Subject: Cleaning robot for our solar parks

Dear design office,

We buy jointly for a group of municipal power utilities. Dust and bird droppings cut the output of our solar parks, and we can't find enough people to wash the panels by hand. We intend to tender for a battery-driven robot that drives on the panels by itself and brushes them clean, wet or dry. We need 200 a year.

The modules are framed, 2,094 x 1,038 mm, and tilted by up to 15 degrees, with steps of up to 35 mm between tables. We want a strip at least 900 mm wide cleaned at 20 m/min or more, for 4 hours on a charge from our 24 V chargers. The robot mustn't grind grit into the glass or leave marks of its own, and its mean pressure on the glass must stay below 12 kPa. It has to know its position and heading even when it stands still; our sites have satellite correction signals.

Water comes by hose at 4 bar; please use no more than 8 l/min. The hose must let go at a pull of 60 N. The electrics need IP65.

Two people carry the robot from van to panel, so it may weigh 55 kg at most and measure 1,300 x 1,300 mm, and 300 mm in height when stowed.

It must stop at the edge of a table, at a button on the machine, by radio, and when the radio link is lost, and then hold on the slope. We clip on a safety rope, whose anchorage must take a snatch of 2 kN.

Each delivery is measured against these figures. Our own crews replace wearing parts with hand tools, and we tender those parts again, so they should be trade sizes.

We assume that you and your suppliers cover the usual machining, sheet metal, welding, casting, moulding, printing, coating and electronics.

Kind regards,
Joint Purchasing Office

## Design

## What the slope and the glass ask for

I size everything for the full 55 kg, or 540 N. On 15 degrees the slope pulls with 540 x sin 15 = 140 N. Two brushes that throw dirt ahead push back with about 19 N more (48 N on the glass, friction 0.4). That is 160 N for the drive, and it needs a friction of 160/474 = 0.34 under the running gear.

Turning on the spot on dry glass is harder. The other cases are a 35 mm edge, the 2 kN rope and the 60 N hose.

## What runs on the panel

| Choice | Taken | Alternative | Why it loses |
|---|---|---|---|
| Running gear | two tracks, 50 wide, 570 between axles | four tyres | 540 N at 12 kPa needs 45,000 mm², a flat patch of 106 x 106 mm under each tyre; the tracks give 57,000 mm² |
| Brushes | one at each end | one | the tracks would either press uncleared grit into the glass or print the clean strip |
| Head mounting | pivot 86 mm above the glass | pivot at deck height, 152 mm | an edge would push the brush down |
| Wheel bearings | own housing | wheel on the reducer's shaft | belt pull and bumps would go through the reducer |
| Body | bolted plates and folded sheet | welded frame | bearing and pivot bores would need machining after welding |

The brushes are 1,050 mm long and the tracks 590 mm wide overall, so the front brush clears the tracks' path and the rear one wipes off their prints.

## Getting a brush over an edge

Each brush, 124 mm across, hangs on two arms. Its axis lies 120 mm beyond the pivot and 24 mm below it. A 35 mm edge touches the bristles 176 mm ahead of the pivot and pushes through the brush's centre, rising 0.48 mm per mm. That line passes the pivot at 35 + 85 = 120 mm. A pivot below it lets the push lift the brush; reversing the brush helps it to roll up.

The head swings 20 degrees up and 12 down, so the brush rises 42 mm and sinks 24. Nothing else on it stands below 40 mm but the belt cover, 36 mm above the glass and inside the brush's circle, so that an edge meets the bristles first.

Springs take part of the head's weight. Each front spring gives 2.4 N/mm x 21 mm = 50 N, 24 mm below the pivot. The pair relieves the brush by 2 x 50 x 24/120 = 20 N. I estimate that 28 N stays on the front brush and 20 N on the rear one. A lock nut on the stop screw adjusts this.

The front brush needs about 28 x 0.4 x 0.062 = 0.7 N m. An 80 W gearmotor with a 20:24 belt gives 2.7 N m at 250 rpm. An open belt would draw in fingers, so a fixed cover closes it off against the drive plate. It leaves 3.5 mm round its rim, up to 6.5 mm at the brush's bearing, and at most 10 mm where a lead passes. There a finger can still reach the belt, at most 26 mm away: ISO 13857 asks for 80 mm behind a 10 mm slot. A filler must close these openings, on the rear cover too. Two screws hold it, so it comes off only with a tool.

## Driving and steering the tracks

Climbing takes 80 N a track, or 4.1 N m at the wheel's 51 mm pitch radius. Turning at a friction of 0.8 takes 0.8 x 540 x 0.57/4 = 62 N m, which is 114 N a track or 5.8 N m. Both together come to 9.9 N m. A 100 W motor with a 36:1 reducer gives 0.32 x 36 x 0.9 = 10 N m, and 20 at peak, which also covers the belt's losses and the brushes' drag in a turn. One turn moves the belt 320 mm, so 83.3 rpm gives 26.7 m/min.

At peak the belt pulls with 20/0.051 = 390 N. The wheel's middle lies 14.5 mm outside the outer bearing, and the bearings are 19 mm apart, so the outer one carries 690 N from this pull; pretension and side load come on top. A 6002 stands about 2.8 kN. The housing's spigot passes through the side plate into a deeper recess of the motor spacer, so the screws always pinch the plate.

The idler's axle is clamped by one screw to a T-nut outside the body, which therefore needs no slot. A draw screw with a rubber buffer tensions the belt.

## Keeping water out and the machine on the table

The side plates carry bearings and pivots. End walls, partition and floor join them, and the deck squeezes a 4 mm gasket to 2.7 mm on metal standoffs. Two hatches open the electronics and the battery. Leads to heads, antennas and water valve end in sealed plugs on the end walls.

Four distance sensors look down 360 mm from the middle. At 0.45 m/s, a 0.1 s delay and braking at 1 m/s² take 45 + 101 = 146 mm. Two more sensors at the hood's corners follow a side edge. The stop button and the radio receiver's contacts lie in series. When they open, the drivers lose power and spring-applied brakes close.

The antennas stand 902 mm apart, which gives heading at standstill.

A folding mast on the right holds the hose plug 458 mm above the glass, clear of the antennas. A 60 N pull bends it with 24 N m; 24,100/372 = 65 MPa at the pivot hole. Five 1 mm nozzles pass at most 3.93 mm² x 28.3 m/s = 6.7 l/min.

## How the pieces are made

At 200 a year I avoid moulds and dies with long lead times, and use stock sections and catalogue parts. The heads' pivots run in bought flange bushes of 10 x 12 x 15, since turned ones of our own couldn't be tendered as a trade size.

| Pieces | Material | Process and what it asks |
|---|---|---|
| Side plates, head plates | 6061-T6, 6.35 mm | laser; fits and threads drilled afterwards |
| Deck, walls, floor, hatches, hood, tray, antenna arms | 5052-H32 sheet | laser and bend; open corners, slots for fold scatter |
| Beams, brush tubes, angles | 6063-T6 section | saw and drill |
| Track wheels | 6061-T6 toothed bar | saw and mill; no tooth cutting |
| Housings, spacers | 6061-T6 | turn; seat and spigot in one set-up |
| Head arms, idler blocks, tension guides | 6061-T6 bar | mill in two set-ups |
| Posts, hose mast, tether block | 6061-T6 bar | saw and drill |
| Shafts, axles, stubs | 303 stainless | turn |
| Springs, spray pipes, tension slides | 304 stainless; springs of hard-drawn wire | coil; saw; laser and bend |
| Rollers, spring seats | acetal | turn; no coating |
| Belt covers | ASA | print, outer face down |
| Gaskets | EPDM foam | die-cut |

## Putting it together and changing brushes

1. Build each side plate on the bench with its drive, tensioner and rollers. The bearing circlip goes into the open bore before the shaft is pressed in.
2. Stand the three walls loose on the floor, add the sides on their dowels, fit the tracks, then screw the walls down.
3. Fit guard and mast, then electronics and battery.
4. Hang the bare beams, add plates, brushes, drives and belt covers, then close the deck and fit the rope's eye and the antennas.

For new bristles, the belt cover, the belt with both pulleys and the bearing screws come off and the roller drops out of open slots. With the idle end's bearing off its stub, one M6 screw at each end frees the coil. On the right side, mast and guard must come off before the track belt.

## Check against the brief

| Target | Verdict |
|---|---|
| Strip 900 mm | met: 1,050 mm |
| 20 m/min | met: 26.7 m/min at rated motor speed |
| 15 degrees | torque met; grip on wet glass to be tested |
| 35 mm steps | up: brush and nose clear it (42 and 46 mm), the belt's grip on a wet edge is to be tested; up and down: the leading brush misses a strip |
| 4 hours, 24 V | 85% of 720 Wh / 150 W = 4.1 h; the 150 W is an estimate, to be tested; I ask the buyer whether the chargers suit a lithium-ion pack |
| No grit or marks | missed at a 35 mm step, up or down; elsewhere to be tested |
| Below 12 kPa mean | met: 9.5 kPa at 55 kg; peaks under wheels and rollers are higher |
| Position and heading | to be tested |
| 8 l/min at 4 bar | met: 6.7 at most |
| Hose lets go at 60 N | met for a straight pull, by the bought plug's rating; a pull across the plug is to be tested; mast at 65 MPa, where 6061-T6 yields at 276 |
| IP65 | to be tested |
| 55 kg | designed to 41 kg; the pieces add up to nearer 47; to be weighed |
| 1,300 x 1,300 x 300 mm | met: 1,151 x 1,153 x 255 |
| Stops | missed at a side edge, since the four body sensors stand 188 mm from the centre line, inside the tracks, and the hood's two can't be relied on while it tilts: the four must move outside the tracks, to a place still to be worked out; the rest arranged as asked; to hold on the slope each brake needs 140/2 x 0.051/36 = 0.1 N m, which the motor's specification must still name; to be tested: edge braking, the hold on wet glass, the circuit's safety level, and drift over a side edge |
| 2 kN rope | missed: in a sideways snatch the wall's upper screw hole sees 285 MPa and may yield (5052-H32: 193 MPa); a pull along the robot also bends the wall. A thicker plate on the wall must carry the anchorage, worked out for both pulls and then tested |
| Trade-size wearing parts | met for brush belts, bearings and pivot bushes; missed for the bristle coil and the tracks' soft backing, which are made to order, and for rollers, which are our own turned pieces; I ask the buyer whether these three may be tendered to our drawings |
| Hand tools | brushes and belts need only screws undone; wheel and roller bearings and pivot bushes are pressed in, so a hand puller for them has to be chosen and tried before release |

One weak spot stays open: only the wheel flanges keep the tracks on in a turn. Their side load has to be worked out before release, and if it is too high the rollers need flanges as well. The others must go. There are no handles: the robot is carried by its beams, with both heads pinned up. Four bought handles must go on the beams, at places still to be found clear of the hood, the deck and the rear brush motor's lead, and the beams' arms and stops have to be checked for 55 kg. At a 35 mm step down, the leading brush sinks only 24 mm and misses a strip, so the tracks meet uncleared grit there. At a step up it misses one too: when the robot's middle reaches the edge, with 295 mm of track behind it, the brush 492 mm ahead hangs up to 35 x 492/295 = 58 mm too high. Both heads must swing 35 degrees down: 120 x sin 35 + 24 x cos 35 - 24 = 64 mm; springs, stop screws and the lock lugs of the right side plate have to follow, and worn brushes must be tried at a step.

## What keeps this robot off the glass

The model that follows lacks five changes: body sensors outside the tracks, a thicker plate for the rope, handles, fillers in the belt covers' lead openings, and heads that swing 35 degrees down. All of them hold up its release.

design.py (build123d, millimetres) builds the pieces and their assembly, and ends with product, the parts list, where each made piece names the folder of its shop programs. Its other words: bodies: what moves as one, the first standing still; joins: how the copies of a body hold; joints: a tree, each at 0 in the pose drawn; stops: copies that meet at the end of a range; couples: gears, screws, belts and cables; rolls: how it runs on the floor; springs: their two ends; cables: drawn only; order: each copy with the way it comes from, and how far; show: about six seconds of the product at work; along: threaded on before the wire is fixed; yearly: how many are made in a year; spec: the ratings, loads, sizes and flows of such a product; drives: what moves each axis. Part 1 of 4:

FILE: design.py
"""Tracked solar-panel cleaning robot with two floating roller brushes. The hooded head (-x) leads; left is -y."""

import math
from collections import defaultdict

from build123d import *


# ---------------------------------------------------------------- stock and threads
THIN, SKIN, SHEET, WALL, THICK, HEAVY, PLATE = 1.21, 1.52, 1.9, 2.28, 3.04, 4.76, 6.35
PITCH = {3: 0.5, 4: 0.7, 5: 0.8, 6: 1, 8: 1.25, 12: 1.75}
CLEAR = {3: 3.4, 4: 4.5, 5: 5.5, 6: 6.6, 8: 9}
CLINCH = {4: (5.4, 7.9, 2), 5: (6.4, 8.7, 2), 6: (8.7, 11, 4)}  # hole, body, height
STANDOFF_D = {3: 4.2, 4: 7.1}
EDGE = 0.5  # lead-in chamfer
EDGE_BREAK = 0.3  # on cut edges that a hand meets
WASHER_T = 1.6  # ISO 7089 M8
SUNK_HEAD = {4: 8.96, 5: 11.2}  # ISO 10642
PIN_D, PIN_SEAT, PIN_HOLE, DOWEL_L = 5, 4.98, 5.1, 10  # ISO 2338: pressed in its seat, free in its hole
FOLD_SLOT = 2  # the travel of a slot that takes up the scatter of folds
PLUNGER_D, PLUNGER_PITCH, PLUNGER_L, PLUNGER_PIN, PLUNGER_STROKE = 10, 1, 12, 5, 8  # index plunger M10 x 1

# ---------------------------------------------------------------- body
DECK_X, DECK_Z, SKIRT, END_SKIRT = 365, 152, 38, 14
SIDE_Y, SIDE_X, SIDE_CORNER = 235, 362, 16  # outer face, half length, lower corners
INNER_Y = SIDE_Y - PLATE
FLOOR_Z = 25
DECK_STANDOFF, DECK_GASKET, DECK_GASKET_Y = 5, 4, 234.6  # the standoffs stop the squeeze at 32%
DECK_CORNER_Y, DECK_MIDDLE_Y = (-212, 212), (-80, 80)  # three screws beside each skirt draw it down on the gasket
DECK_SCREW_Y = DECK_CORNER_Y + DECK_MIDDLE_Y
SEAL_GAP = DECK_STANDOFF - WALL
WALL_TOP = DECK_Z - SHEET - SEAL_GAP
WALL_X, PARTITION_X, LIP, LIP_HOLE = 324, -6, 22, 14.5
LIP_X = WALL_X + LIP_HOLE
LIPS = (-LIP_X, PARTITION_X + LIP_HOLE, LIP_X)
NOSE_Z = 46  # the floor rises at both ends, so that a 40 mm step meets the tracks first
RAMP_X = WALL_X - (NOSE_Z - FLOOR_Z)
RELIEF = 2 * WALL + 1  # the open corners between a wall's lips
FLOOR_X, FLOOR_Y = WALL_X + LIP, 237
LIP_SCREW_Z, LIP_DOWEL_Z, LIP_SCREW_Y = (66, 106), 86, (-170, 0, 170)
FLOOR_SCREW_X, FLOOR_SCREW_Y = range(-290, 291, 116), SIDE_Y - PLATE / 2
SKIRT_SCREW_X, SKIRT_SCREW_Z = range(-330, 331, 110), 131
SKIRT_GAP = 0.5  # room a side for paint
CONNECTORS = {"Sensor": (12, 1, 15, 22), "Motor": (18, 0.75, 22, 30), "Coax": (11.1, 0.907, 15, 22)}  # thread, pitch, the plug's diameter and reach
SOCKET_Z, SOCKET_L, SOCKET_TAIL, SOCKET_NUT, SOCKET_PLAY, PLUG_SEAT, PLUG_BEND = 112, 20, 12, 3, 0.4, 12, 30
WALL_SOCKETS = {  # kind, y, and the way that the plug's one lead leaves
    "front": {
        "motor": ("Motor", -132, (0, -1, 0)), "antenna": ("Coax", -72, (0, -1, 0)), "stub": ("Coax", 50, (0, 1, 0)),
        "left edge": ("Sensor", -46, (0, 0, -1)), "right edge": ("Sensor", 106, (0, 0, -1)),
        "stop": ("Sensor", 130, (0, 0, -1)), "valve": ("Sensor", 154, (0, 1, 0)),
    },
    "rear": {"motor": ("Motor", 110, (0, 0, -1)), "antenna": ("Coax", -76, (0, 1, 0))},
}
# The fall sensors stand in the end walls and look straight down, whatever the heads do; a 40 mm step tilts the body by 4 degrees.
TRACK_EYE_Y, TRACK_EYE_Z, TRACK_EYE_OUT, TRACK_EYE_TAIL, TRACK_EYE_THREAD = 188, 88, 36, 19, (-15, 24)  # M18 x 1 with an angled head
VENT_Y, VENT_D = -120, 12  # in the rear wall, so that cold water on the hot body draws none in
TETHER_Y, TETHER_BLOCK, TETHER_SCREW_Z, TETHER_THREAD = 50, (19.05, 25.4, 98), (62, 120), {6: 11, 8: 14}
TETHER_X, TETHER_TOP = WALL_X - TETHER_BLOCK[0] / 2, DECK_Z - SHEET
TETHER_RING = (22, 38, 23)  # inside, outside, height of its middle
GROMMET_Y, GROMMET_Z, GROMMET_HOLE = (-165, 165), 116, 32
PARTITION_WINDOW, PARTITION_WINDOW_Y = (116, 70), (-68, 68)
PANEL_HOLE = 22.5

# For wet work a mast on the right side is swung up: it takes the supply hose in on a swivel, 320 above the heads. Dry, it lies folded.
HOSE_MAST_X, HOSE_MAST_Z, HOSE_MAST_L, HOSE_MAST_TAIL, HOSE_MAST_LOCK = -175, 56, 380, 20, 44  # pivot, and lengths from it
HOSE_MAST_W, HOSE_MAST_T, HOSE_MAST_BORE, HOSE_POST_D, HOSE_POST_THREAD = 19.05, 15.875, 10.2, 25.4, 16
SWIVEL, SWIVEL_HOLES, SWIVEL_UNION, SWIVEL_NECK = (44, 22), (-32, -12), 16, 22  # along the mast from its tip
GUARD_X, GUARD_Y, GUARD_Z, GUARD_H = (-275, -60), 302, 66, 100  # it shuts off the nips of the right track round mast and valve
HOSE_MAST_Y, HOSE_MAST_STOP = GUARD_Y + THICK + 0.5, HOSE_MAST_W / 2 + 5  # the heads of two of the guard's screws are the mast's stops
GUARD_POSTS, GUARD_POST_D, GUARD_THREAD = [(HOSE_MAST_X - HOSE_MAST_STOP, 92), (GUARD_X[1], HOSE_MAST_Z - HOSE_MAST_STOP), (-204, 35)], 15.875, 15
VALVE_X, VALVE_Z, VALVE, VALVE_HOLES, VALVE_OUT = -275, 62, (40, 22, 22), 24, 36  # on the guard
VALVE_COIL, VALVE_GLAND, HOSE_D = 28, 22, 8
HOSE_TIE, HOSE_RISE = 180, 45  # the hose's last tie, from the mast's pivot, and the slope of its bow at the valve

HATCH_X, HATCH_L, HATCH_W, HATCH_GAP, HATCH_GASKET = 146, 252, 336, 2.7, 4
OPENING_L, OPENING_W, GASKET_W = 226, 292, 5
RIB, RIB_T, RIB_L, RIB_INSET = 19.05, 1.587, 280, 4  # angles that keep hatch and deck flat on the gasket
HATCH_TOP = DECK_Z + HATCH_GAP + SKIN
FITTING_X = 82  # hinges and latches, from the middle of their hatch
HINGE_Y, HINGE_Z, HINGE_L, HINGE_LEAF, HINGE_HOLES = -171, 161, 42, 19, (24, 11)
LATCH_Y = 182
AERIAL, STUB_AERIAL, AERIAL_HOLE = (-313, 0), (-354, 90), 6.4
FOOT_W, FOOT_L, FOOT_H, FOOT_BEND, FOOT_REACH, FOOT_SHIM = 64, 36, 85, 7.2, 28, 14  # the masts stand on the end walls
FOOT_X, FOOT_TOP = {"front": -WALL_X - WALL, "rear": WALL_X}, DECK_Z - SHEET - PLATE
FOOT_HOLES = [(y, z) for y in (-22, 22) for z in (70, 118)]
POST_X, ANTENNA_X = {end: x - FOOT_REACH for end, x in FOOT_X.items()}, {"front": -490, "rear": 412}
POST, POST_SCREW_Y = (25.4, 38.1), 12
MAST_Z, MAST_W, MAST_H, MAST_TIP, MAST_TAIL = 203, 52, 15, 18, 13
POST_H = MAST_Z - THICK - DECK_Z
ANTENNA_D, ANTENNA_H, ANTENNA_THREAD = 150, 52, 15.875  # 5/8-11 UNC survey mount

# ---------------------------------------------------------------- tracks
AXLE_Z, DRIVE_X, IDLER_X, TRACK_Y, TRACK_W = 62, -275, 295, 270, 50
TEETH, TOOTH_PITCH, WHEEL_D, WHEEL_W = 32, 10, 100, 52  # T10 to DIN 7721
GROOVE, TOOTH = (2.6, 4.15, 6.57), (2.5, 3.5, 5.3)  # depth, narrow end, wide end
WHEEL_Y = TRACK_Y - WHEEL_W / 2
RIM_D, HUB_D, WEB, HUB_TOP = 81, 42, (26, 42), 50
WINDOWS, WINDOW_R, WINDOW_W, WINDOW_ARC = 3, 31.5, 11, 60
FLANGE_D, FLANGE_PCD, FLANGE_TURN, FLANGE_THREAD = 112, 89, 45 + 180 / TEETH, 8
FLANGE_T = WALL  # the flanges keep the track on when the robot turns on the spot
B6002, B6000 = (15, 20.4, 32, 9), (10, 15.1, 26, 8)  # bore, inner ring, outside, width
JOURNAL, WHEEL_BORE, IDLER_BORE, SLIP = 15.01, 15.03, 31.98, 0.02  # turning rings sit tight (k6, N7), standing ones slide (g6, H7)
SHOULDER_D, SPAN = 28, 10  # outer rings' abutment, and the room between two bearings
KEY, KEY_SEAT, KEY_DEEP, KEY_PROUD = 5, 4.97, 3, 2.3  # DIN 6885, seat P9
END_WASHER, IDLER_WASHER, HUB_FLOOR, IDLER_HUB, IDLER_SEAT = (6.4, 20, 2), (8.4, 20, 2), 47, 8, 12
CIRCLIP_GROOVE = (33.7, 1.3)  # DIN 472 for a 32 bore
PILOT_D, SPIGOT_D, MOTOR_PCD, MOUNT_D, MOTOR_SHAFT = 40, 39.97, 52, 62, 14  # 60 mm planetary reducer face
HOUSING_Y, SEAT_Y, REDUCER_Y, SHAFT_Y = 226, 232, 192, 198
SEAL = (20, 30, 7)
STACK = 2 * B6002[3] + SPAN
HOUSING_FLANGE = 7
HOUSING = [(SPIGOT_D, SIDE_Y - HOUSING_Y), (MOUNT_D, HOUSING_FLANGE), (HUB_D, 27)]  # turned pieces: diameter and length of each step
HOUSING_BORE = [(B6002[2], SEAT_Y - HOUSING_Y + STACK), (SHOULDER_D, 2), (SEAL[1], SEAL[2])]
MOTOR_SPACER, PILOT_DEEP = [(MOUNT_D, INNER_Y - REDUCER_Y)], 4  # deeper than the spigot reaches, so that the screws always pinch the plate
MOTOR_SPACER_BORE = [(PILOT_D, PILOT_DEEP), (SHOULDER_D, INNER_Y - REDUCER_Y - 2 * PILOT_DEEP), (PILOT_D, PILOT_DEEP)]
DRIVE_SHAFT = [(25, 32), (19, 2), (JOURNAL, WHEEL_Y + HUB_FLOOR - SEAT_Y - 0.3)]
SOCKET_DEEP, SOCKET_KEYWAY, KEYWAY_RELIEF, END_THREAD, DRIVER_HOLE = 31, 24, 6, 16, 7
KEY_L, MOTOR_KEY_Y, WHEEL_KEY_Y = 18, 208, 280
SLEEVE, SLEEVE_BORE = [(SEAL[0], SPAN)], [(15.05, SPAN)]
SPACER_RING, SPACER_RING_BORE = [(31.9, SPAN)], [(SHOULDER_D, SPAN)]
SLIDE_T = 3.42
BLOCK_X, BLOCK, BLOCK_R, BLOCK_HOLES = 294, (48, 56, 12.5), 12, (28, 44)  # the idler is clamped outside the body, which has no slot
BLOCK_SLOT, BLOCK_CHANNEL = (40, 10), (16, 6.3)  # a DIN 650 T-slot of size 10
T_NUT, T_NUT_WINDOW = (15, 6, 9.6, 12), 15.4  # DIN 508 M8: foot, its height, tongue, whole height
IDLER_AXLE_Y, IDLER_COLLAR = SIDE_Y + BLOCK[2], 5
IDLER_AXLE = [(SHOULDER_D, IDLER_COLLAR), (19, WHEEL_Y + IDLER_SEAT - IDLER_AXLE_Y - IDLER_COLLAR), (B6002[0] - SLIP, STACK - 0.3)]
IDLER_AXLE_BORE = [(IDLER_WASHER[0], sum(l for _, l in IDLER_AXLE))]
ROLLER_D, ROLLER_MID, ROLLER_SPREAD = 45, -17, 92
ROLLER_RISE = WHEEL_D / 2 - TOOTH[0] - ROLLER_D / 2
ROLLERS = [(ROLLER_MID - ROLLER_SPREAD, AXLE_Z - ROLLER_RISE), (ROLLER_MID + ROLLER_SPREAD, AXLE_Z - ROLLER_RISE), (ROLLER_MID, AXLE_Z + ROLLER_RISE)]
ROLLER_SEAT = (B6000[2] - 0.08, B6000[3])
ROLLER, ROLLER_BORE = [(ROLLER_D, TRACK_W)], [ROLLER_SEAT, (22, TRACK_W - 2 * B6000[3]), ROLLER_SEAT]
ROLLER_AXLE_Y, ROLLER_HEX, ROLLER_THREAD, AXLE_HOLE = 215, 17.462, 16, 8.2
ROLLER_AXLE = [(8, SIDE_Y - ROLLER_AXLE_Y), (ROLLER_HEX * 1.2, 8), (13, 2), (B6000[0] - SLIP, TRACK_W + 3.5)]
CLIP_GROOVE = (8, 1.1, TRACK_Y + TRACK_W / 2 + 0.1 - ROLLER_AXLE_Y)  # DIN 6799 size 8: diameter, width, place
SLIDE_X, SLIDE_END, SLIDE_W, DRAW_Y, BUFFER_L = 132, 315, 32, 19, 22
GUIDE_X, GUIDE_L, GUIDE_W, GUIDE_H, GUIDE_FOOT, GUIDE_HOLES, GUIDE_THREAD = 177, 64, 62, 33, 8, (32, 48), 32
GUIDE_SPACER = (5.3, 10, 15)
GUIDE_CHANNEL = (SLIDE_W + 0.6, SLIDE_T + 0.2)

# ---------------------------------------------------------------- brush heads: sizes of the rear one, the front one is turned 180 degrees
# The pivot lies level with the head's centre of mass, so a slope hardly changes the brush's load.
# Only the brush, and inside its circle the belt cover, stand below 40 mm. At a step the leading brush is reversed and rolls up the edge: at 40 mm its lifting arm is
# 57 mm with a friction of 0.2 and 93 mm with 0.4, which asks at most 55 N of push and 1 N m at the brush.
PIVOT_X, PIVOT_Z, EAR_R, LIFT, DROOP = 372, 86, 13, 20, 12  # the brush rises 42 mm and sinks 24
BEAM_X, BEAM_W, BEAM_H, BEAM_Z, BEAM_Y = 402, 20, 60, 108, 530
BEAM_BACK, BEAM_FRONT, BEAM_TOP, BEAM_FOOT = BEAM_X - BEAM_W / 2, BEAM_X + BEAM_W / 2, BEAM_Z + BEAM_H / 2, BEAM_Z - BEAM_H / 2
SLOTS, T_SLOT, CORE_THREAD = (-20, 0, 20), (6.2, 1.8, 11, 6.1, 5.4), 14  # 20 series, slot 6: mouth, lip, inside, depth, floor
HEAD_Y = BEAM_Y + PLATE
BRUSH_X, BRUSH_Z, BRUSH_D, BRUSH_L, BRISTLE_ROWS = 492, 62, 124, 1050, 72
TUBE_D, TUBE_WALL, TUBE_SEAT, COIL_BORE = 38.1, 2, 34.5, 38.3
RING_D, RING_W, RING_SEAT = 50, 16, (11, 23.5)  # the coil's end rings, with the diameter and radius of a screw's seat
RING_SCREW, STUB_THREAD = RING_W / 2, 12  # at each end one M6 screw clamps ring and tube to the stub, through clearance holes
STUB_PLUG, STUB_D, STUB_FLAT = 25, 12, (1, 17)
IDLE_STUB = [(TUBE_SEAT - 0.05, STUB_PLUG), (38, 3), (STUB_D, 26)]  # it slides into the tube; a worn coil slides off over the collar
DRIVE_STUB = [*IDLE_STUB[:2], (STUB_D, 44)]
UNIT_HOLES, UNIT_FOOT, UNIT_SCREW, SHAFT_HOLE = 48, 5.5, 14, 16  # KFL001
BELT_PITCH, BELT_TEETH, BELT_W, BELT_Y, BIG_TEETH, SMALL_TEETH = 5, 85, 15, 563, 24, 20  # HTD 425-5M
BIG_R, SMALL_R = (n * BELT_PITCH / math.tau for n in (BIG_TEETH, SMALL_TEETH))
BELT_RUN = (BELT_TEETH - (BIG_TEETH + SMALL_TEETH) / 2) * BELT_PITCH / 2
BELT_CENTRES = BELT_RUN - (BIG_R - SMALL_R) ** 2 / (2 * BELT_RUN)
BRUSH_MOTOR_Z, BRUSH_MOTOR_L, GEARHEAD_PILOT, GEARHEAD_PCD, MOTOR_SLIP = 102, 185, 25, 42, 3
BELT_SLOPE = math.asin((BRUSH_MOTOR_Z - BRUSH_Z) / BELT_CENTRES)
BRUSH_MOTOR_X = BRUSH_X - BELT_CENTRES * math.cos(BELT_SLOPE)
COVER_R, COVER_WALL, COVER_GAP, COVER_H = 23, 2.5, 3.5, 40  # the belt cover: inside radius, wall, room under its rim, height
COVER_POST, COVER_FOOT, COVER_SCREWS = (15, 11), 4, [(25, 31), (115, 31)]  # places along and across the belt, from the brush's axis
COVER_HOLES = [
    (BRUSH_X - x * math.cos(BELT_SLOPE) + y * math.sin(BELT_SLOPE), BRUSH_Z + x * math.sin(BELT_SLOPE) + y * math.cos(BELT_SLOPE))
    for x, y in COVER_SCREWS
]
COVER_NOTCH, PLATE_NOTCH = (61, 71), (40, 10)  # for the lead of the front head's edge sensor
PLATE_TIP, PLATE_LUG, PLATE_HEEL, PLATE_KNEE, PLATE_LOW = 530, 308, 345, 450, 46  # from the heel on, a driven plate reaches down behind its belt
PLATE_SLOT_Z, PLATE_SLOT = 114, (22, 8)  # in the rear plates; it carries nothing
ARM_T, ARM_FOOT, ARM_EYE, ARM_LOW, ARM_TOP, ANVIL_THREAD = 15.875, 7, 10, NOSE_Z, 134, 10
ARM_SCREW_Z, ARM_DOWEL_Z = (BEAM_Z + SLOTS[1], BEAM_Z + SLOTS[2]), BEAM_Z + SLOTS[2] / 2
BUSH_D, BUSH_L, BUSH_FLANGE = 12, 15, 1  # the flange lies outside, under the pivot pin's head
HEAD_PLAY, ARM_PLAY = 0.3, 0.7  # a pin's head meets its flange before the other arm can push a bush out
PIVOT_L, ARM_Y = BUSH_L + HEAD_PLAY + ARM_PLAY, SIDE_Y + BUSH_FLANGE - BUSH_L - ARM_PLAY - ARM_T / 2
BUSH, BUSH_BORE = [(BUSH_D + 0.09, BUSH_L - BUSH_FLANGE), (18, BUSH_FLANGE)], [(10.05, BUSH_L)]
HORN_ROOT, HORN_FACE = (110, 132), (113, 123)  # at full lift the beam lies against horns of the side plates, between two of its slots
LOCK, LOCK_HOLE, LOCK_EAR = (385, 52), 6.2, 10  # for carrying, a plunger enters this hole of the right arm and keeps the head up
SPRING_Z, SPRING_D, SPRING_FREE, SPRING_COILS = 62, 16, 50, 8
SPRING_WIRE = {"front": 1.6, "rear": 1.2}  # 2 x 50 N and 2 x 15 N, which leave about 28 N and 20 N on the standing brushes
STOP_SCREW_L, ANVIL_H, ADJUSTER_X, ADJUSTER_H = 35, 6, 333, 7  # the lock nut on the stop screw sets the brush's load
SPRING_SEAT, SPRING_SEAT_BORE = [(18, 2), (12.4, 4)], [(6.2, 6)]
HEEL_X = PIVOT_X + ANVIL_H + (WALL_X + STOP_SCREW_L - PIVOT_X) * math.cos(math.radians(DROOP)) + (PIVOT_Z - SPRING_Z + 2.4) * math.sin(math.radians(DROOP))
SPRING_X = ADJUSTER_X + ADJUSTER_H + SPRING_SEAT[0][1]
SPRING_L = HEEL_X - SPRING_X
ANGLE, ANGLE_T, ANGLE_L, ANGLE_HOLES = 25.4, 3.175, 18, (10, 17)
HOOD = [(406, BEAM_TOP), (505, BEAM_TOP), (558, 121), (558, 72)]  # its inside
HOOD_R, HOOD_SCREW_X, HOOD_LIP_Z, HOOD_BRACKET_Y = 1.6, (445, 490), 88, 178
PIPE_X, PIPE_Z, PIPE_D, PIPE_WALL, NOZZLE_PITCH, PIPE_STOP = 583, 116, 15.875, 1.5, 216, 8
PIPE_L = NOZZLE_PITCH - 2 * PIPE_STOP
NOZZLE_D, INLET_L = 1, 34  # five jets pass 4.7 l/min at 4 bar, and push back with 2.2 N
HOLDER_Y, BACKING = (40, 310), (60, 34, 8)  # the inner holders, and the plates behind the lip: width, height, hole from the top
HOLDER_T, HOLDER_R, HOLDER_BORE, HOLDER_SCREW, HOLDER_THREAD = 12.7, 13, 16, -6, 9
HOLDER_REACH = PIPE_X - HOOD[2][0] - THIN
EYE_X, EYE_D, EYE_L, EYE_OUT, EYE_DROP, EYE_LOW = 540, 18, 48, 23, 20, 26  # M18 x 1 ultrasonic sensors for the edge to follow, 26 above the glass at full droop
EYE_BRACKET, EYE_HOLES = (35, 38, 29), 15  # width, reach, height
BUTTON, BUTTON_DEEP = (430, -150), 26  # the stop button looks up from the hood, next to the beam and a bracket

# ---------------------------------------------------------------- electrics
STANDOFF_TOP = FLOOR_Z - SHEET + 8
TRAY_X, TRAY_L, TRAY_W, TRAY_HOLES = -124, 224, 400, (204, 380)
TRAY_RIM = 14  # how far the tray reaches under each board's edge
TRAY_TOP, BOARD_Z, BOARD_T, BOARD_INSET, BOARD_HOLE = STANDOFF_TOP + THICK, STANDOFF_TOP + 10, 1.6, 5, 3.2
DRIVER_X, UNIT_X = -184, -80  # two rows under the front hatch
BOARDS = {"Control board": ((DRIVER_X, 0), (100, 110)), "Power board": ((UNIT_X, 0), (90, 140))}  # middle, size
CONTROL_SOCKETS = {
    "left edge": (-42, -35), "front left eye": (-42, -21), "rear left eye": (-42, -7),
    "rear right eye": (-42, 7), "front right eye": (-42, 21), "right edge": (-42, 35),
    "left track": (-18, -47), "front brush": (14, -47), "rear brush": (14, 47), "right track": (-18, 47),
    "computer": (42, -33), "power": (42, -11), "inertial": (42, 11), "receiver": (42, 33),
}
POWER_SOCKETS = {
    "left track": (-36, -48), "front brush": (-36, -16), "rear brush": (-36, 16), "right track": (-36, 48),
    "battery": (33, 45), "contactor": (2, 24), "coil": (16, -2), "logic": (12, -60), "stop": (36, -40), "start": (24, -40), "radio": (31.5, -48.5),
}
MAIN_FUSE, FUSE_PEG = (8, 54), 2.4
DRIVER_Y = {"left track": -139, "front brush": -83, "rear brush": 83, "right track": 139}
DRIVER_PLUGS = {"motor": -32, "encoder": -16, "brake": 0, "bus": 16, "supply": 32}
UNITS = {  # length, width, height, plugs along x
    "Motor driver": (84, 54, 26, DRIVER_PLUGS),
    "Navigation computer": (76, 84, 30, {"bus": -24, "aerial": 0}),
    "Stop receiver": (60, 28, 24, {"stub": -18, "loop": 18}),
    "Receiver": (64, 54, 22, {"bus": -20, "front": 0, "rear": 20}),
    "Inertial unit": (36, 30, 16, {"bus": 0}),
    "Contactor": (58, 36, 40, {"out": -18, "in": 0, "coil": 18}),
}
UNIT_PLACES = [
    *(("Motor driver", DRIVER_X, y) for y in DRIVER_Y.values()),
    ("Inertial unit", UNIT_X, -175), ("Navigation computer", UNIT_X, -114), ("Receiver", UNIT_X, 98), ("Contactor", UNIT_X, 147),
    ("Stop receiver", UNIT_X, 183),
]
UNIT_EAR, UNIT_EAR_T, PLUG_H = 9, 3, 8
BATTERY_AT, BATTERY = (HATCH_X, -20), (190, 200, 90)
BATTERY_POSTS, BATTERY_POST_Z = {"minus": -70, "plus": -46, "charge": 51}, 21  # on its right side
STRAP_W, STRAP_ARM, STRAP_LIP, STRAP_FOOT, STRAP_HOLES = 60, 40, 25, 24, (36, 234)
PAD, PAD_Y, PAD_GAP = (56, 30, 6), 80, 4
PANEL_Y, PANEL_Z, PANEL_L, PANEL_W, PANEL_FOOT, PANEL_DEEP = 128, 112, 160, 36, 24, 40  # under the rear hatch, away from tracks and spray
PANEL = {"Main switch": HATCH_X - 51, "Start button": HATCH_X, "Charge socket": HATCH_X + 51}
PANEL_SCREWS = [(HATCH_X + s * (PANEL_L / 2 + PANEL_FOOT - 8), PANEL_Y) for s in (-1, 1)]

ADD, CUT = Mode.ADD, Mode.SUBTRACT


# ================================================================ features
def rod(d, z0, z1, mode=ADD):
    with Locations((0, 0, (z0 + z1) / 2)):
        Cylinder(d / 2, abs(z1 - z0), mode=mode)


def slab(x0, x1, y0, y1, z0, z1, mode=ADD):
    with Locations(((x0 + x1) / 2, (y0 + y1) / 2, (z0 + z1) / 2)):
        Box(abs(x1 - x0), abs(y1 - y0), abs(z1 - z0), mode=mode)


def holes(d, spots):
    """Round holes in the open sketch."""
    with Locations(*spots):
        Circle(d / 2, mode=CUT)


def raised(x, z):
    """Where a point of the rear head lies at full lift."""
    arm = Vector(x - PIVOT_X, z - PIVOT_Z).rotate(Axis.Z, LIFT)
    return PIVOT_X + arm.X, PIVOT_Z + arm.Y


def tapped(d, depth):
    """A blind thread down from the present locations, with its core drilled three pitches on."""
    rod(d, -depth, 0, CUT)
    rod(d - PITCH[d], -depth - 3 * PITCH[d], 0, CUT)


def facing(origin, normal):
    return Location(Plane(origin, z_dir=normal))


def grid(size, middle=(0, 0)):
    return [(middle[0] + i * size[0] / 2, middle[1] + j * size[1] / 2) for i in (-1, 1) for j in (-1, 1)]


def ring_of(pcd, middle=(0, 0), start=45):
    return [(middle[0] + pcd / 2 * math.cos(a), middle[1] + pcd / 2 * math.sin(a)) for a in (math.radians(start + 90 * k) for k in range(4))]


def length(steps):
    return sum(l for _, l in steps)


def contour(steps, bore=False, edge=EDGE):
    """Radius and height along a stepped outside or bore, with a lead-in on every open corner."""
    sign, points, z = 1 if bore else -1, [], 0
    for k, (d, l) in enumerate(steps):
        r = d / 2
        is_open = lambda i: not 0 <= i < len(steps) or sign * (steps[i][0] - d) > 0
        points += [(r + sign * edge, z), (r, z + edge)] if is_open(k - 1) else [(r, z)]
        points += [(r, z + l - edge), (r + sign * edge, z + l)] if is_open(k + 1) else [(r, z + l)]
        z += l
    return points


def half_section(points):
    with BuildSketch(Plane.XZ) as sketch:
        Polygon(*points, align=None)
    return sketch.sketch


def turned(outside, bore=None, edge=EDGE):
    inside = contour(bore, True, edge)[::-1] if bore else [(0, length(outside)), (0, 0)]
    return half_section(contour(outside, edge=edge) + inside)


def rounded(corners, plane=Plane.XY):
    """An outline through corners (x, y, radius)."""
    with BuildSketch(plane) as sketch:
        Polygon(*[c[:2] for c in corners], align=None)
        for x, y, r in corners:
            if r:
                fillet(sketch.vertices().sort_by_distance((x, y, 0))[0], r)
    return sketch.sketch


def folded(points, t, plane, r=None):
    """The section of a sheet that lies to the left of a polyline, bent with the inside radius r."""
    r, ways = r or t, [(Vector(b) - Vector(a)).normalized() for a, b in zip(points, points[1:])]
    near, far = [], []
    for p, u, v in zip(points, ways[:1] + ways, ways + ways[-1:]):
        q, turn = Vector(p) + Vector(-u.Y - v.Y, u.X + v.X) * (t / (1 + u.dot(v))), u.cross(v).Z
        radii = (0, 0) if abs(turn) < 1e-6 else (r + t, r) if turn > 0 else (r, r + t)
        near.append((*p, radii[0]))
        far.append((q.X, q.Y, radii[1]))
    return rounded(near + far[::-1], plane)


def cut_edges(part, t):
    """The outline of a folded sheet without holes, on both its faces: the edges of its narrow faces that don't cross the thickness."""
    rim = [face for face in part.faces() if any(abs(edge.length - t) < 1e-4 for edge in face.edges())]
    return [edge for face in rim for edge in face.edges() if abs(edge.length - t) > 1e-4]


def hexagon(across, z0, z1, mode=ADD):
    with BuildSketch(Plane.XY.offset(z0)) as sketch:
        RegularPolygon(across / 2, 6, major_radius=False)
    extrude(sketch.sketch, z1 - z0, mode=mode)


def keyseat(d, l, z):
    """The cut for a round-ended parallel key on the +x side of a shaft."""
    with BuildSketch(Plane.YZ.offset(d / 2 - KEY_DEEP)) as sketch:
        with Locations((0, z)):
            SlotOverall(l, KEY_SEAT, rotation=90)
    extrude(sketch.sketch, KEY, mode=CUT)


# ================================================================ body pieces
def make_side_plate(right=False):
    (lock_x, lock_z), tip, under, over = raised(*LOCK), PIVOT_X + EAR_R, PIVOT_Z - EAR_R, PIVOT_Z + EAR_R
    lug = [(lock_x + LOCK_EAR, NOSE_Z, 8), (lock_x + LOCK_EAR, lock_z + LOCK_EAR, 8), (tip, lock_z + LOCK_EAR, 3)]
    chin = [(SIDE_X, NOSE_Z, SIDE_CORNER), (SIDE_X, under, 3), (tip, under, EAR_R - 1)]
    horn = [(SIDE_X, HORN_ROOT[0], 3), *((*raised(BEAM_BACK, z), 1.5) for z in HORN_FACE), (SIDE_X, HORN_ROOT[1], 3)]
    half = [(RAMP_X, FLOOR_Z, SHEET), (WALL_X, NOSE_Z, 2 * SHEET), *(lug if right else chin), (tip, over, EAR_R - 1), (SIDE_X, over, 3), *horn, (SIDE_X, WALL_TOP, 2)]
    with BuildPart() as plate:
        with BuildSketch():
            add(rounded(half + [(-x, z, r) for x, z, r in half[::-1]]))
            holes(BUSH_D, [(-PIVOT_X, PIVOT_Z), (PIVOT_X, PIVOT_Z)])
            holes(PILOT_D, [(DRIVE_X, AXLE_Z)])
            holes(CLEAR[5], ring_of(MOTOR_PCD, (DRIVE_X, AXLE_Z)) + [(x, z) for x in LIPS for z in LIP_SCREW_Z])
            holes(PIN_SEAT, [(-LIP_X, LIP_DOWEL_Z), (LIP_X, LIP_DOWEL_Z)])
            holes(AXLE_HOLE, ROLLERS)
            holes(4, [(x, SKIRT_SCREW_Z) for x in SKIRT_SCREW_X])
            holes(5, grid(GUIDE_HOLES, (GUIDE_X, AXLE_Z)) + grid(BLOCK_HOLES, (BLOCK_X, AXLE_Z)))
            if right:
                holes(PLUNGER_D, [(-lock_x, lock_z), (lock_x, lock_z)])
                holes(CLEAR[6], GUARD_POSTS)
                holes(CLEAR[8], [(HOSE_MAST_X, HOSE_MAST_Z)])
        extrude(amount=PLATE)
        with Locations(*[facing((x, FLOOR_Z, PLATE / 2), (0, -1, 0)) for x in FLOOR_SCREW_X]):
            tapped(3, 7.5)
    return plate.part


def make_left_side_plate():
    return make_side_plate()


def make_right_side_plate():
    return make_side_plate(right=True)


def make_wall(openings, end=None):
    """A pan across the body: x is the robot's width, y its height, and the lips stand toward +z."""
    foot = NOSE_Z if end else FLOOR_Z
    middle, height = (foot + WALL_TOP) / 2, WALL_TOP - foot
    with BuildPart() as wall:
        across = [(-INNER_Y, LIP), (-INNER_Y, 0), (INNER_Y, 0), (INNER_Y, LIP)]
        extrude(folded(across, WALL, Plane.XZ.offset(-middle)), height / 2 - RELIEF, both=True)
        upright = [(foot, LIP), (foot, 0), (WALL_TOP, 0), (WALL_TOP, LIP)]
        extrude(folded(upright, WALL, Plane.YZ), INNER_Y - RELIEF, both=True)
        with BuildSketch():
            for d, x, y in openings:
                with Locations((x, y)):
                    Circle(d / 2)
            if not end:
                with Locations(*[(y, middle) for y in PARTITION_WINDOW_Y]):
                    RectangleRounded(*PARTITION_WINDOW, 10)
        extrude(amount=WALL, mode=CUT)
        with Locations(*[facing((0, z, LIP_HOLE), (1, 0, 0)) for z in LIP_SCREW_Z]):
            Hole(CLINCH[5][0] / 2)
        with Locations(*[facing((y, foot, LIP_HOLE), (0, -1, 0)) for y in LIP_SCREW_Y]):
            Hole(CLINCH[4][0] / 2, WALL)
        with Locations(*[facing((y, WALL_TOP, LIP_HOLE), (0, 1, 0)) for y in (DECK_SCREW_Y if end else DECK_CORNER_Y)]):
            Hole(STANDOFF_D[4] / 2, WALL)
        if end:
            with BuildSketch(Plane.YZ):  # the front dowel places a side plate; the rear one stands in a slot and only levels it
                with Locations((LIP_DOWEL_Z, LIP_HOLE)):
                    Circle(PIN_HOLE / 2) if end == "front" else SlotCenterToCenter(FOLD_SLOT, PIN_HOLE, rotation=90)
            extrude(amount=SIDE_Y, both=True, mode=CUT)
    return wall.part


def make_end_wall(end, s, more=()):
    sockets = [(CONNECTORS[kind][0] + SOCKET_PLAY, s * y, SOCKET_Z) for kind, y, _ in WALL_SOCKETS[end].values()]
    eyes = [(EYE_D + SOCKET_PLAY, y, TRACK_EYE_Z) for y in (-TRACK_EYE_Y, TRACK_EYE_Y)]
    nuts = [*((CLINCH[6][0], y, SPRING_Z) for y in (-ARM_Y, ARM_Y)), *((CLINCH[5][0], *spot) for spot in FOOT_HOLES)]
    return make_wall([*sockets, *eyes, *nuts, *more], end)


def make_front_wall():
    return make_end_wall("front", -1)


def make_rear_wall():
    return make_end_wall("rear", 1, [(VENT_D + SOCKET_PLAY, VENT_Y, SOCKET_Z), *((CLEAR[6], TETHER_Y, z) for z in TETHER_SCREW_Z)])


def make_partition():
    return make_wall([(GROMMET_HOLE, y, GROMMET_Z) for y in GROMMET_Y])


def make_tether_block():
    l, w, h = TETHER_BLOCK
    with BuildPart() as block:
        slab(-l / 2, l / 2, -w / 2, w / 2, -h, 0)
        tapped(8, TETHER_THREAD[8])
        with Locations(*[facing((l / 2, 0, z - TETHER_TOP), (1, 0, 0)) for z in TETHER_SCREW_Z]):
            tapped(6, TETHER_THREAD[6])
    return block.part


def floor_standoffs():
    return grid(TRAY_HOLES, (TRAY_X, 0)) + grid(STRAP_HOLES, BATTERY_AT) + PANEL_SCREWS


def make_floor(brushed=True):
    half = [(FLOOR_X, NOSE_Z - FLOOR_Z), (WALL_X, NOSE_Z - FLOOR_Z), (RAMP_X, 0)]
    with BuildPart() as floor:
        extrude(folded(half + [(-x, z) for x, z in half[::-1]], SHEET, Plane.XZ), FLOOR_Y, both=True)
        fillet(floor.edges().filter_by(Axis.Z).filter_by(lambda e: abs(e.center().X) > LIP_X), 3)
        if brushed:
            chamfer(cut_edges(floor.part, SHEET), EDGE_BREAK)
        for d, spots in (
            (CLEAR[3], [(x, s * FLOOR_SCREW_Y) for x in FLOOR_SCREW_X for s in (-1, 1)]),
            (CLEAR[4], [(LIPS[1], y) for y in LIP_SCREW_Y]),
            (STANDOFF_D[4], floor_standoffs()),
        ):
            with Locations(*spots):
                Hole(d / 2)
        with BuildSketch():  # the end walls follow the side plates, and are screwed to the floor last
            with Locations(*[(x, y) for x in (-LIP_X, LIP_X) for y in LIP_SCREW_Y]):
                SlotCenterToCenter(FOLD_SLOT, CLEAR[4])
        extrude(amount=NOSE_Z - FLOOR_Z, mode=CUT)
    return floor.part


def hinge_holes(x, side):
    """Screw places of both hinges of the hatch at x: side -1 is the deck's leaf, 1 the hatch's."""
    return [(x + i * FITTING_X + j * HINGE_HOLES[0] / 2, HINGE_Y + side * HINGE_HOLES[1]) for i in (-1, 1) for j in (-1, 1)]


def deck_screws():
    return [(x, y) for x in (-LIP_X, LIP_X) for y in DECK_SCREW_Y] + [(LIPS[1], y) for y in DECK_CORNER_Y]


def make_deck():
    half, bend = SIDE_Y + SKIRT_GAP + SHEET, 2 * SHEET
    with BuildPart() as deck:
        across = [(half, -SKIRT), (half, 0), (-half, 0), (-half, -SKIRT)]
        extrude(folded(across, SHEET, Plane.YZ), DECK_X - bend - 1, both=True)
        along = [(DECK_X, -END_SKIRT), (DECK_X, 0), (-DECK_X, 0), (-DECK_X, -END_SKIRT)]
        extrude(folded(along, SHEET, Plane.XZ), half - bend - 1, both=True)
        fillet(deck.edges().filter_by(Axis.Y).group_by(Axis.Z)[0], 5)
        with BuildSketch():
            with Locations((-HATCH_X, 0), (HATCH_X, 0)):
                RectangleRounded(OPENING_L, OPENING_W, 8)
            for d, spots in (
                (CLINCH[4][0], hinge_holes(-HATCH_X, -1) + hinge_holes(HATCH_X, -1)),
                (CLEAR[6], [(x + i * FITTING_X, LATCH_Y) for x in (-HATCH_X, HATCH_X) for i in (-1, 1)]),
                (CLEAR[4], deck_screws()),
                (CLEAR[5], [(x, s * POST_SCREW_Y) for x in POST_X.values() for s in (-1, 1)]),
                (AERIAL_HOLE, [AERIAL, STUB_AERIAL]),
                (CLEAR[8], [(TETHER_X, TETHER_Y)]),
            ):
                with Locations(*spots):
                    Circle(d / 2)
        extrude(amount=-SHEET, mode=CUT)
        with BuildSketch(Plane.XZ):
            with Locations(*[(x, SKIRT_SCREW_Z - DECK_Z) for x in SKIRT_SCREW_X]):
                SlotCenterToCenter(FOLD_SLOT, CLEAR[4], rotation=90)
        extrude(amount=half, both=True, mode=CUT)
    return deck.part


def make_deck_gasket():
    with BuildPart() as gasket:
        with BuildSketch():
            RectangleRounded(2 * FLOOR_X, 2 * DECK_GASKET_Y, 3)
            for x0, x1 in ((-WALL_X - 2 * WALL, PARTITION_X + 2 * WALL), (PARTITION_X + LIP, WALL_X + 2 * WALL)):
                with Locations(((x0 + x1) / 2, 0)):
                    RectangleRounded(x1 - x0, 2 * (INNER_Y - RELIEF), 3, mode=CUT)
            holes(STANDOFF_D[4] + 0.4, deck_screws())
        extrude(amount=DECK_GASKET)
    return gasket.part


def make_hatch():
    with BuildPart() as hatch:
        with BuildSketch():
            RectangleRounded(HATCH_L, HATCH_W, 5)
            holes(CLINCH[4][0], hinge_holes(0, 1))
        extrude(amount=SKIN)
    return hatch.part


def make_hatch_gasket():
    with BuildPart() as gasket:
        with BuildSketch():
            RectangleRounded(OPENING_L + 2 * GASKET_W, OPENING_W + 2 * GASKET_W, 8)
            RectangleRounded(OPENING_L, OPENING_W, 8, mode=CUT)
        extrude(amount=HATCH_GASKET)
    return gasket.part


def make_stiffener():
    with BuildPart() as angle:
        slab(0, RIB, 0, RIB_T, -RIB_L / 2, RIB_L / 2)
        slab(0, RIB_T, 0, RIB, -RIB_L / 2, RIB_L / 2)
    return angle.part


def make_track_guard():
    with BuildPart() as guard:
        with BuildSketch():
            with Locations((sum(GUARD_X) / 2, GUARD_Z)):
                SlotCenterToCenter(GUARD_X[1] - GUARD_X[0], GUARD_H)
            holes(HOSE_POST_D + 0.6, [(HOSE_MAST_X, HOSE_MAST_Z)])
            holes(PLUNGER_PIN + 0.5, [(HOSE_MAST_X + HOSE_MAST_LOCK, HOSE_MAST_Z), (HOSE_MAST_X, HOSE_MAST_Z + HOSE_MAST_LOCK)])
            holes(CLEAR[6], GUARD_POSTS)
            holes(CLEAR[4], [(VALVE_X + s * VALVE_HOLES / 2, VALVE_Z) for s in (-1, 1)])
        extrude(amount=THICK)
    return guard.part


def make_guard_post():
    with BuildPart() as post:
        rod(GUARD_POST_D, 0, GUARD_Y - SIDE_Y)
        with Locations(facing((0, 0, 0), (0, 0, -1)), (0, 0, GUARD_Y - SIDE_Y)):
            tapped(6, GUARD_THREAD)
    return post.part


def make_hose_mast_post():
    with BuildPart() as post:
        rod(HOSE_POST_D, 0, HOSE_MAST_Y - SIDE_Y)
        with Locations(facing((0, 0, 0), (0, 0, -1)), (0, 0, HOSE_MAST_Y - SIDE_Y)):
            tapped(8, HOSE_POST_THREAD)
    return post.part


def make_hose_mast():
    """Along x from its pivot, folded; its inner face is y = 0."""
    with BuildPart() as mast:
        slab(-HOSE_MAST_TAIL, HOSE_MAST_L, 0, HOSE_MAST_T, -HOSE_MAST_W / 2, HOSE_MAST_W / 2)
        for d, x in ((HOSE_MAST_BORE, 0), (PLUNGER_D, HOSE_MAST_LOCK)):
            with Locations(facing((x, 0, 0), (0, 1, 0))):
                Hole(d / 2)
        with Locations(*[(HOSE_MAST_L + x, HOSE_MAST_T / 2) for x in SWIVEL_HOLES]):
            Hole(CLEAR[4] / 2)
    return mast.part


def make_switch_panel():
    x, top = PANEL_L / 2, PANEL_Z - SHEET
    hat = [(-x - PANEL_FOOT, STANDOFF_TOP), (-x, STANDOFF_TOP), (-x, top), (x, top), (x, STANDOFF_TOP), (x + PANEL_FOOT, STANDOFF_TOP)]
    with BuildPart() as panel:
        extrude(folded(hat, SHEET, Plane.XZ), PANEL_W / 2, both=True)
        with Locations(*[(x - HATCH_X, 0) for x in PANEL.values()]):
            Hole(PANEL_HOLE / 2)
        with Locations(*[(x - HATCH_X, 0) for x, _ in PANEL_SCREWS]):
            Hole(CLEAR[4] / 2)
    return panel.part


def board_holes(name, middle=None):
    place, (l, w) = BOARDS[name]
    return grid((l - 2 * BOARD_INSET, w - 2 * BOARD_INSET), middle or place)


def unit_holes(name, x=0, y=0):
    return [(x + s * (UNITS[name][0] + UNIT_EAR) / 2, y) for s in (-1, 1)]


def make_tray():
    with BuildPart() as tray:
        with BuildSketch():
            with Locations((TRAY_X, 0)):
                RectangleRounded(TRAY_L, TRAY_W, 5)
            for middle, (l, w) in BOARDS.values():
                with Locations(middle):
                    RectangleRounded(l - 2 * TRAY_RIM, w - 2 * TRAY_RIM, 8, mode=CUT)
            holes(CLEAR[4], grid(TRAY_HOLES, (TRAY_X, 0)))
            holes(STANDOFF_D[3], [spot for name in BOARDS for spot in board_holes(name)])
            holes(3, [spot for unit in UNIT_PLACES for spot in unit_holes(*unit)])
        extrude(amount=THICK)
    return tray.part


def make_board(name, pegs=()):
    with BuildPart() as board:
        with BuildSketch():
            Rectangle(*BOARDS[name][1])
            holes(BOARD_HOLE, board_holes(name, (0, 0)))
            for spot in pegs:
                holes(FUSE_PEG, [spot])
        extrude(amount=BOARD_T)
    return board.part


def make_control_board():
    return make_board("Control board")


def make_power_board():
    return make_board("Power board", [MAIN_FUSE])


def make_battery_strap():
    x, y, top, foot = BATTERY[0] / 2 + SHEET, BATTERY[1] / 2 + SHEET, BATTERY[2] + PAD_GAP, STANDOFF_TOP - FLOOR_Z
    with BuildPart() as strap:
        hat = [(-y - STRAP_FOOT, foot), (-y, foot), (-y, top), (y, top), (y, foot), (y + STRAP_FOOT, foot)]
        extrude(folded(hat, SHEET, Plane.YZ), STRAP_W / 2, both=True)
        lips = [(-x, top - STRAP_LIP), (-x, top), (x, top), (x, top - STRAP_LIP)]
        extrude(folded(lips, SHEET, Plane.XZ), STRAP_ARM / 2, both=True)
        with Locations(*grid(STRAP_HOLES)):
            Hole(CLEAR[4] / 2)
    return strap.part


def make_battery_pad():
    with BuildPart() as pad:
        with BuildSketch():
            RectangleRounded(*PAD[:2], 3)
        extrude(amount=PAD[2])
    return pad.part


def make_post(l, h):
    with BuildPart() as post:
        with BuildSketch():
            Rectangle(l, POST[1])
            holes(CLEAR[5], [(0, -POST_SCREW_Y), (0, POST_SCREW_Y)])
        extrude(amount=h)
    return post.part


def make_antenna_post():
    return make_post(POST[0], POST_H)


def make_mast_shim():
    return make_post(FOOT_SHIM, PLATE)


def make_mast_foot():
    with BuildPart() as foot:
        extrude(folded([(FOOT_L, 0), (0, 0), (0, -FOOT_H)], HEAVY, Plane.XZ, FOOT_BEND), FOOT_W / 2, both=True)
        with Locations((FOOT_REACH, -POST_SCREW_Y), (FOOT_REACH, POST_SCREW_Y)):
            Hole(CLINCH[5][0] / 2, HEAVY)
        with Locations(*[facing((0, y, z - FOOT_TOP), (-1, 0, 0)) for y, z in FOOT_HOLES]):
            Hole(CLEAR[5] / 2, HEAVY)
    return foot.part


def make_antenna_arm(end):
    reach = abs(ANTENNA_X[end] - POST_X[end])
    with BuildPart() as arm:
        channel = [(MAST_W / 2, -MAST_H), (MAST_W / 2, 0), (-MAST_W / 2, 0), (-MAST_W / 2, -MAST_H)]
        extrude(folded(channel, THICK, Plane.YZ.offset(-MAST_TAIL)), MAST_TAIL + reach + MAST_TIP, dir=(1, 0, 0))
        with Locations((0, -POST_SCREW_Y), (0, POST_SCREW_Y)):
            Hole(CLEAR[5] / 2)
        with Locations((reach, 0)):
            Hole(ANTENNA_THREAD / 2 + 0.3)
    return arm.part


def make_front_antenna_arm():
    return make_antenna_arm("front")


def make_rear_antenna_arm():
    return make_antenna_arm("rear")


# ================================================================ track pieces: z points outward
def wheel_section():
    """Stock T10 pulley bar, solid and sold with its teeth hobbed, from which all four wheels are sawn."""
    r, (deep, narrow, wide) = WHEEL_D / 2, GROOVE
    mouth = narrow + (wide - narrow) * (deep + 0.5) / deep
    with BuildSketch() as section:
        Circle(r)
        with PolarLocations(0, TEETH):
            Polygon((r - deep, -narrow / 2), (r + 0.5, -mouth / 2), (r + 0.5, mouth / 2), (r - deep, narrow / 2), align=None, mode=CUT)
    return section.sketch


def wheel_windows():
    with BuildSketch() as windows:
        with BuildLine(mode=Mode.PRIVATE) as middle:
            CenterArc((0, 0), WINDOW_R, WINDOW_ARC / 2, WINDOW_ARC)
        with PolarLocations(0, WINDOWS):
            SlotArc(middle.edge(), WINDOW_W)
    return windows.sketch


def wheel_blank(hub_foot):
    """Rim, web, windows, hub and flange threads, on the open part."""
    extrude(wheel_section(), WHEEL_W)
    extrude(wheel_windows(), WHEEL_W, mode=CUT)
    hub, rim = HUB_D / 2, RIM_D / 2
    revolve(half_section([(0, WHEEL_W), (0, HUB_TOP), (hub, HUB_TOP), (hub, WEB[1]), (rim, WEB[1]), (rim, WHEEL_W)]), Axis.Z, mode=CUT)
    step = [(hub, WEB[0]), (hub, hub_foot)] if hub_foot < WEB[0] else []
    revolve(half_section([(0, 0), (rim, 0), (rim, WEB[0]), *step, (0, hub_foot)]), Axis.Z, mode=CUT)
    for z, way in ((0, -1), (WHEEL_W, 1)):
        with Locations(*[facing((x, y, z), (0, 0, way)) for x, y in ring_of(FLANGE_PCD, start=FLANGE_TURN)]):
            tapped(3, FLANGE_THREAD)

def mouth(d, z, way):
    """The lead-in of a bore that opens toward way."""
    revolve(half_section([(0, z), (d / 2 + EDGE, z), (d / 2, z - way * EDGE), (0, z - way * EDGE)]), Axis.Z, mode=CUT)


def make_drive_wheel():
    with BuildPart() as wheel:
        wheel_blank(WEB[0])
        rod(WHEEL_BORE, 0, WHEEL_W, CUT)
        mouth(WHEEL_BORE, WEB[0], -1)
        rod(SHOULDER_D, HUB_FLOOR, WHEEL_W, CUT)
        slab(0, B6002[0] / 2 + KEY_PROUD, -KEY / 2, KEY / 2, 0, WHEEL_W, CUT)
    return wheel.part


def make_idler_wheel():
    with BuildPart() as wheel:
        wheel_blank(IDLER_HUB)
        rod(SHOULDER_D, 0, WHEEL_W, CUT)
        rod(IDLER_BORE, 0, IDLER_SEAT + STACK, CUT)
        mouth(IDLER_BORE, IDLER_HUB, -1)
        rod(CIRCLIP_GROOVE[0], IDLER_SEAT - CIRCLIP_GROOVE[1], IDLER_SEAT, CUT)
    return wheel.part


def make_wheel_flange():
    with BuildPart() as flange:
        with BuildSketch():
            Circle(FLANGE_D / 2)
            Circle(RIM_D / 2, mode=CUT)
            holes(CLEAR[3], ring_of(FLANGE_PCD, start=FLANGE_TURN))
        extrude(amount=FLANGE_T)
    return flange.part


def make_bearing_housing():
    with BuildPart() as housing:
        revolve(turned(HOUSING, HOUSING_BORE), Axis.Z)
        rod(CIRCLIP_GROOVE[0], SEAT_Y - HOUSING_Y - CIRCLIP_GROOVE[1], SEAT_Y - HOUSING_Y, CUT)
        with Locations(*ring_of(MOTOR_PCD)):
            Hole(CLEAR[5] / 2)
    return housing.part


def make_motor_spacer():
    with BuildPart() as spacer:
        revolve(turned(MOTOR_SPACER, MOTOR_SPACER_BORE), Axis.Z)
        with Locations(facing((0, 0, MOTOR_KEY_Y - REDUCER_Y), (-1, 0, 0))):
            rod(DRIVER_HOLE, 0, MOUNT_D, CUT)
        with Locations(*ring_of(MOTOR_PCD)):
            Hole(CLEAR[5] / 2)
    return spacer.part


def make_drive_shaft():
    with BuildPart() as shaft:
        revolve(turned(DRIVE_SHAFT), Axis.Z)
        rod(MOTOR_SHAFT, 0, SOCKET_DEEP, CUT)
        mouth(MOTOR_SHAFT, 0, -1)
        slab(0, MOTOR_SHAFT / 2 + KEY_PROUD, -KEY / 2, KEY / 2, 0, SOCKET_KEYWAY, CUT)
        with Locations(facing((0, 0, SOCKET_KEYWAY), (1, 0, 0))):  # the slotting tool runs out here
            rod(KEYWAY_RELIEF, 0, DRIVE_SHAFT[0][0], CUT)
        with Locations(facing((0, 0, MOTOR_KEY_Y - SHAFT_Y), (-1, 0, 0))):
            rod(5, 0, DRIVE_SHAFT[0][0], CUT)
        keyseat(B6002[0], KEY_L, WHEEL_KEY_Y - SHAFT_Y)
        with Locations((0, 0, length(DRIVE_SHAFT))):
            tapped(6, END_THREAD)
    return shaft.part


def make_shaft_sleeve():
    with BuildPart() as sleeve:
        revolve(turned(SLEEVE, SLEEVE_BORE), Axis.Z)
    return sleeve.part


def make_spacer_ring():
    with BuildPart() as ring:
        revolve(turned(SPACER_RING, SPACER_RING_BORE), Axis.Z)
    return ring.part


def make_idler_axle():
    with BuildPart() as axle:
        revolve(turned(IDLER_AXLE, IDLER_AXLE_BORE), Axis.Z)
    return axle.part


def make_idler_block():
    with BuildPart() as block:
        with BuildSketch():
            RectangleRounded(*BLOCK[:2], BLOCK_R)
            SlotOverall(*BLOCK_SLOT, mode=CUT)
            holes(CLEAR[5], grid(BLOCK_HOLES))
        extrude(amount=BLOCK[2])
        for wide, deep in (GUIDE_CHANNEL, BLOCK_CHANNEL):
            slab(-BLOCK[0] / 2, BLOCK[0] / 2, -wide / 2, wide / 2, 0, deep, CUT)
    return block.part


def make_roller():
    with BuildPart() as roller:
        revolve(turned(ROLLER, ROLLER_BORE), Axis.Z)
    return roller.part


def make_roller_axle():
    d, wide, z = CLIP_GROOVE
    with BuildPart() as axle:
        revolve(turned(ROLLER_AXLE), Axis.Z)
        hexagon(ROLLER_HEX, 0, length(ROLLER_AXLE), Mode.INTERSECT)
        revolve(half_section([(d / 2, z), (d, z), (d, z + wide), (d / 2, z + wide)]), Axis.Z, mode=CUT)
    return axle.part


def make_tension_slide():
    with BuildPart() as slide:
        extrude(folded([(SLIDE_X, GUIDE_H), (SLIDE_X, 0), (SLIDE_END, 0)], SLIDE_T, Plane.XZ), SLIDE_W / 2, both=True)
        with BuildSketch():
            with Locations((IDLER_X, 0)):
                RectangleRounded(T_NUT_WINDOW, T_NUT_WINDOW, 0.5)
        extrude(amount=SLIDE_T, mode=CUT)
        with Locations(facing((SLIDE_X, 0, DRAW_Y), (-1, 0, 0))):
            Hole(CLEAR[8] / 2, SLIDE_T)
    return slide.part


def make_tension_guide():
    with BuildPart() as guide:
        slab(-GUIDE_L / 2, GUIDE_L / 2, -GUIDE_W / 2, GUIDE_W / 2, 0, GUIDE_FOOT)
        slab(-GUIDE_L / 2, GUIDE_L / 2, -SLIDE_W / 2, SLIDE_W / 2, 0, GUIDE_H)
        slab(-GUIDE_L / 2, GUIDE_L / 2, -GUIDE_CHANNEL[0] / 2, GUIDE_CHANNEL[0] / 2, 0, GUIDE_CHANNEL[1], CUT)
        with Locations(*grid(GUIDE_HOLES)):
            Hole(CLEAR[5] / 2)
        with Locations(facing((-GUIDE_L / 2, 0, DRAW_Y), (-1, 0, 0))):
            tapped(8, GUIDE_THREAD)
    return guide.part


# ================================================================ head pieces
def beam_section():
    mouth_w, lip, inside, deep, floor = T_SLOT
    half = [(1, mouth_w / 2), (-lip, mouth_w / 2), (-lip, inside / 2), (-deep + (inside - floor) / 2, inside / 2), (-deep, floor / 2)]
    slots = [Location((s * BEAM_W / 2, y), 90 - 90 * s) for y in SLOTS for s in (-1, 1)] + [Location((0, s * BEAM_H / 2), 90 * s) for s in (-1, 1)]
    void = [(2.7, 6.1), (8.2, 0.6 + 2), (8.2, -0.6 - 2), (2.7, -6.1)]
    with BuildSketch() as section:
        RectangleRounded(BEAM_W, BEAM_H, 1.5)
        with Locations(*slots):
            Polygon(*half, *[(x, -y) for x, y in half[::-1]], align=None, mode=CUT)
        with Locations((0, SLOTS[0] / 2), (0, SLOTS[2] / 2)):
            Polygon(*void, *[(-x, y) for x, y in void[::-1]], align=None, mode=CUT)
        holes(5 - PITCH[5], [(0, y) for y in SLOTS])
    return section.sketch


def make_beam():
    with BuildPart() as beam:
        extrude(beam_section(), BEAM_Y, both=True)
        with Locations(*[facing((0, y, s * BEAM_Y), (0, 0, s)) for y in SLOTS for s in (-1, 1)]):
            rod(5, -CORE_THREAD, 0, CUT)
        with Locations(*[facing((-BEAM_W / 2, ARM_DOWEL_Z - BEAM_Z, s * ARM_Y), (-1, 0, 0)) for s in (-1, 1)]):
            Hole(PIN_HOLE / 2, BEAM_W / 2)
    return beam.part
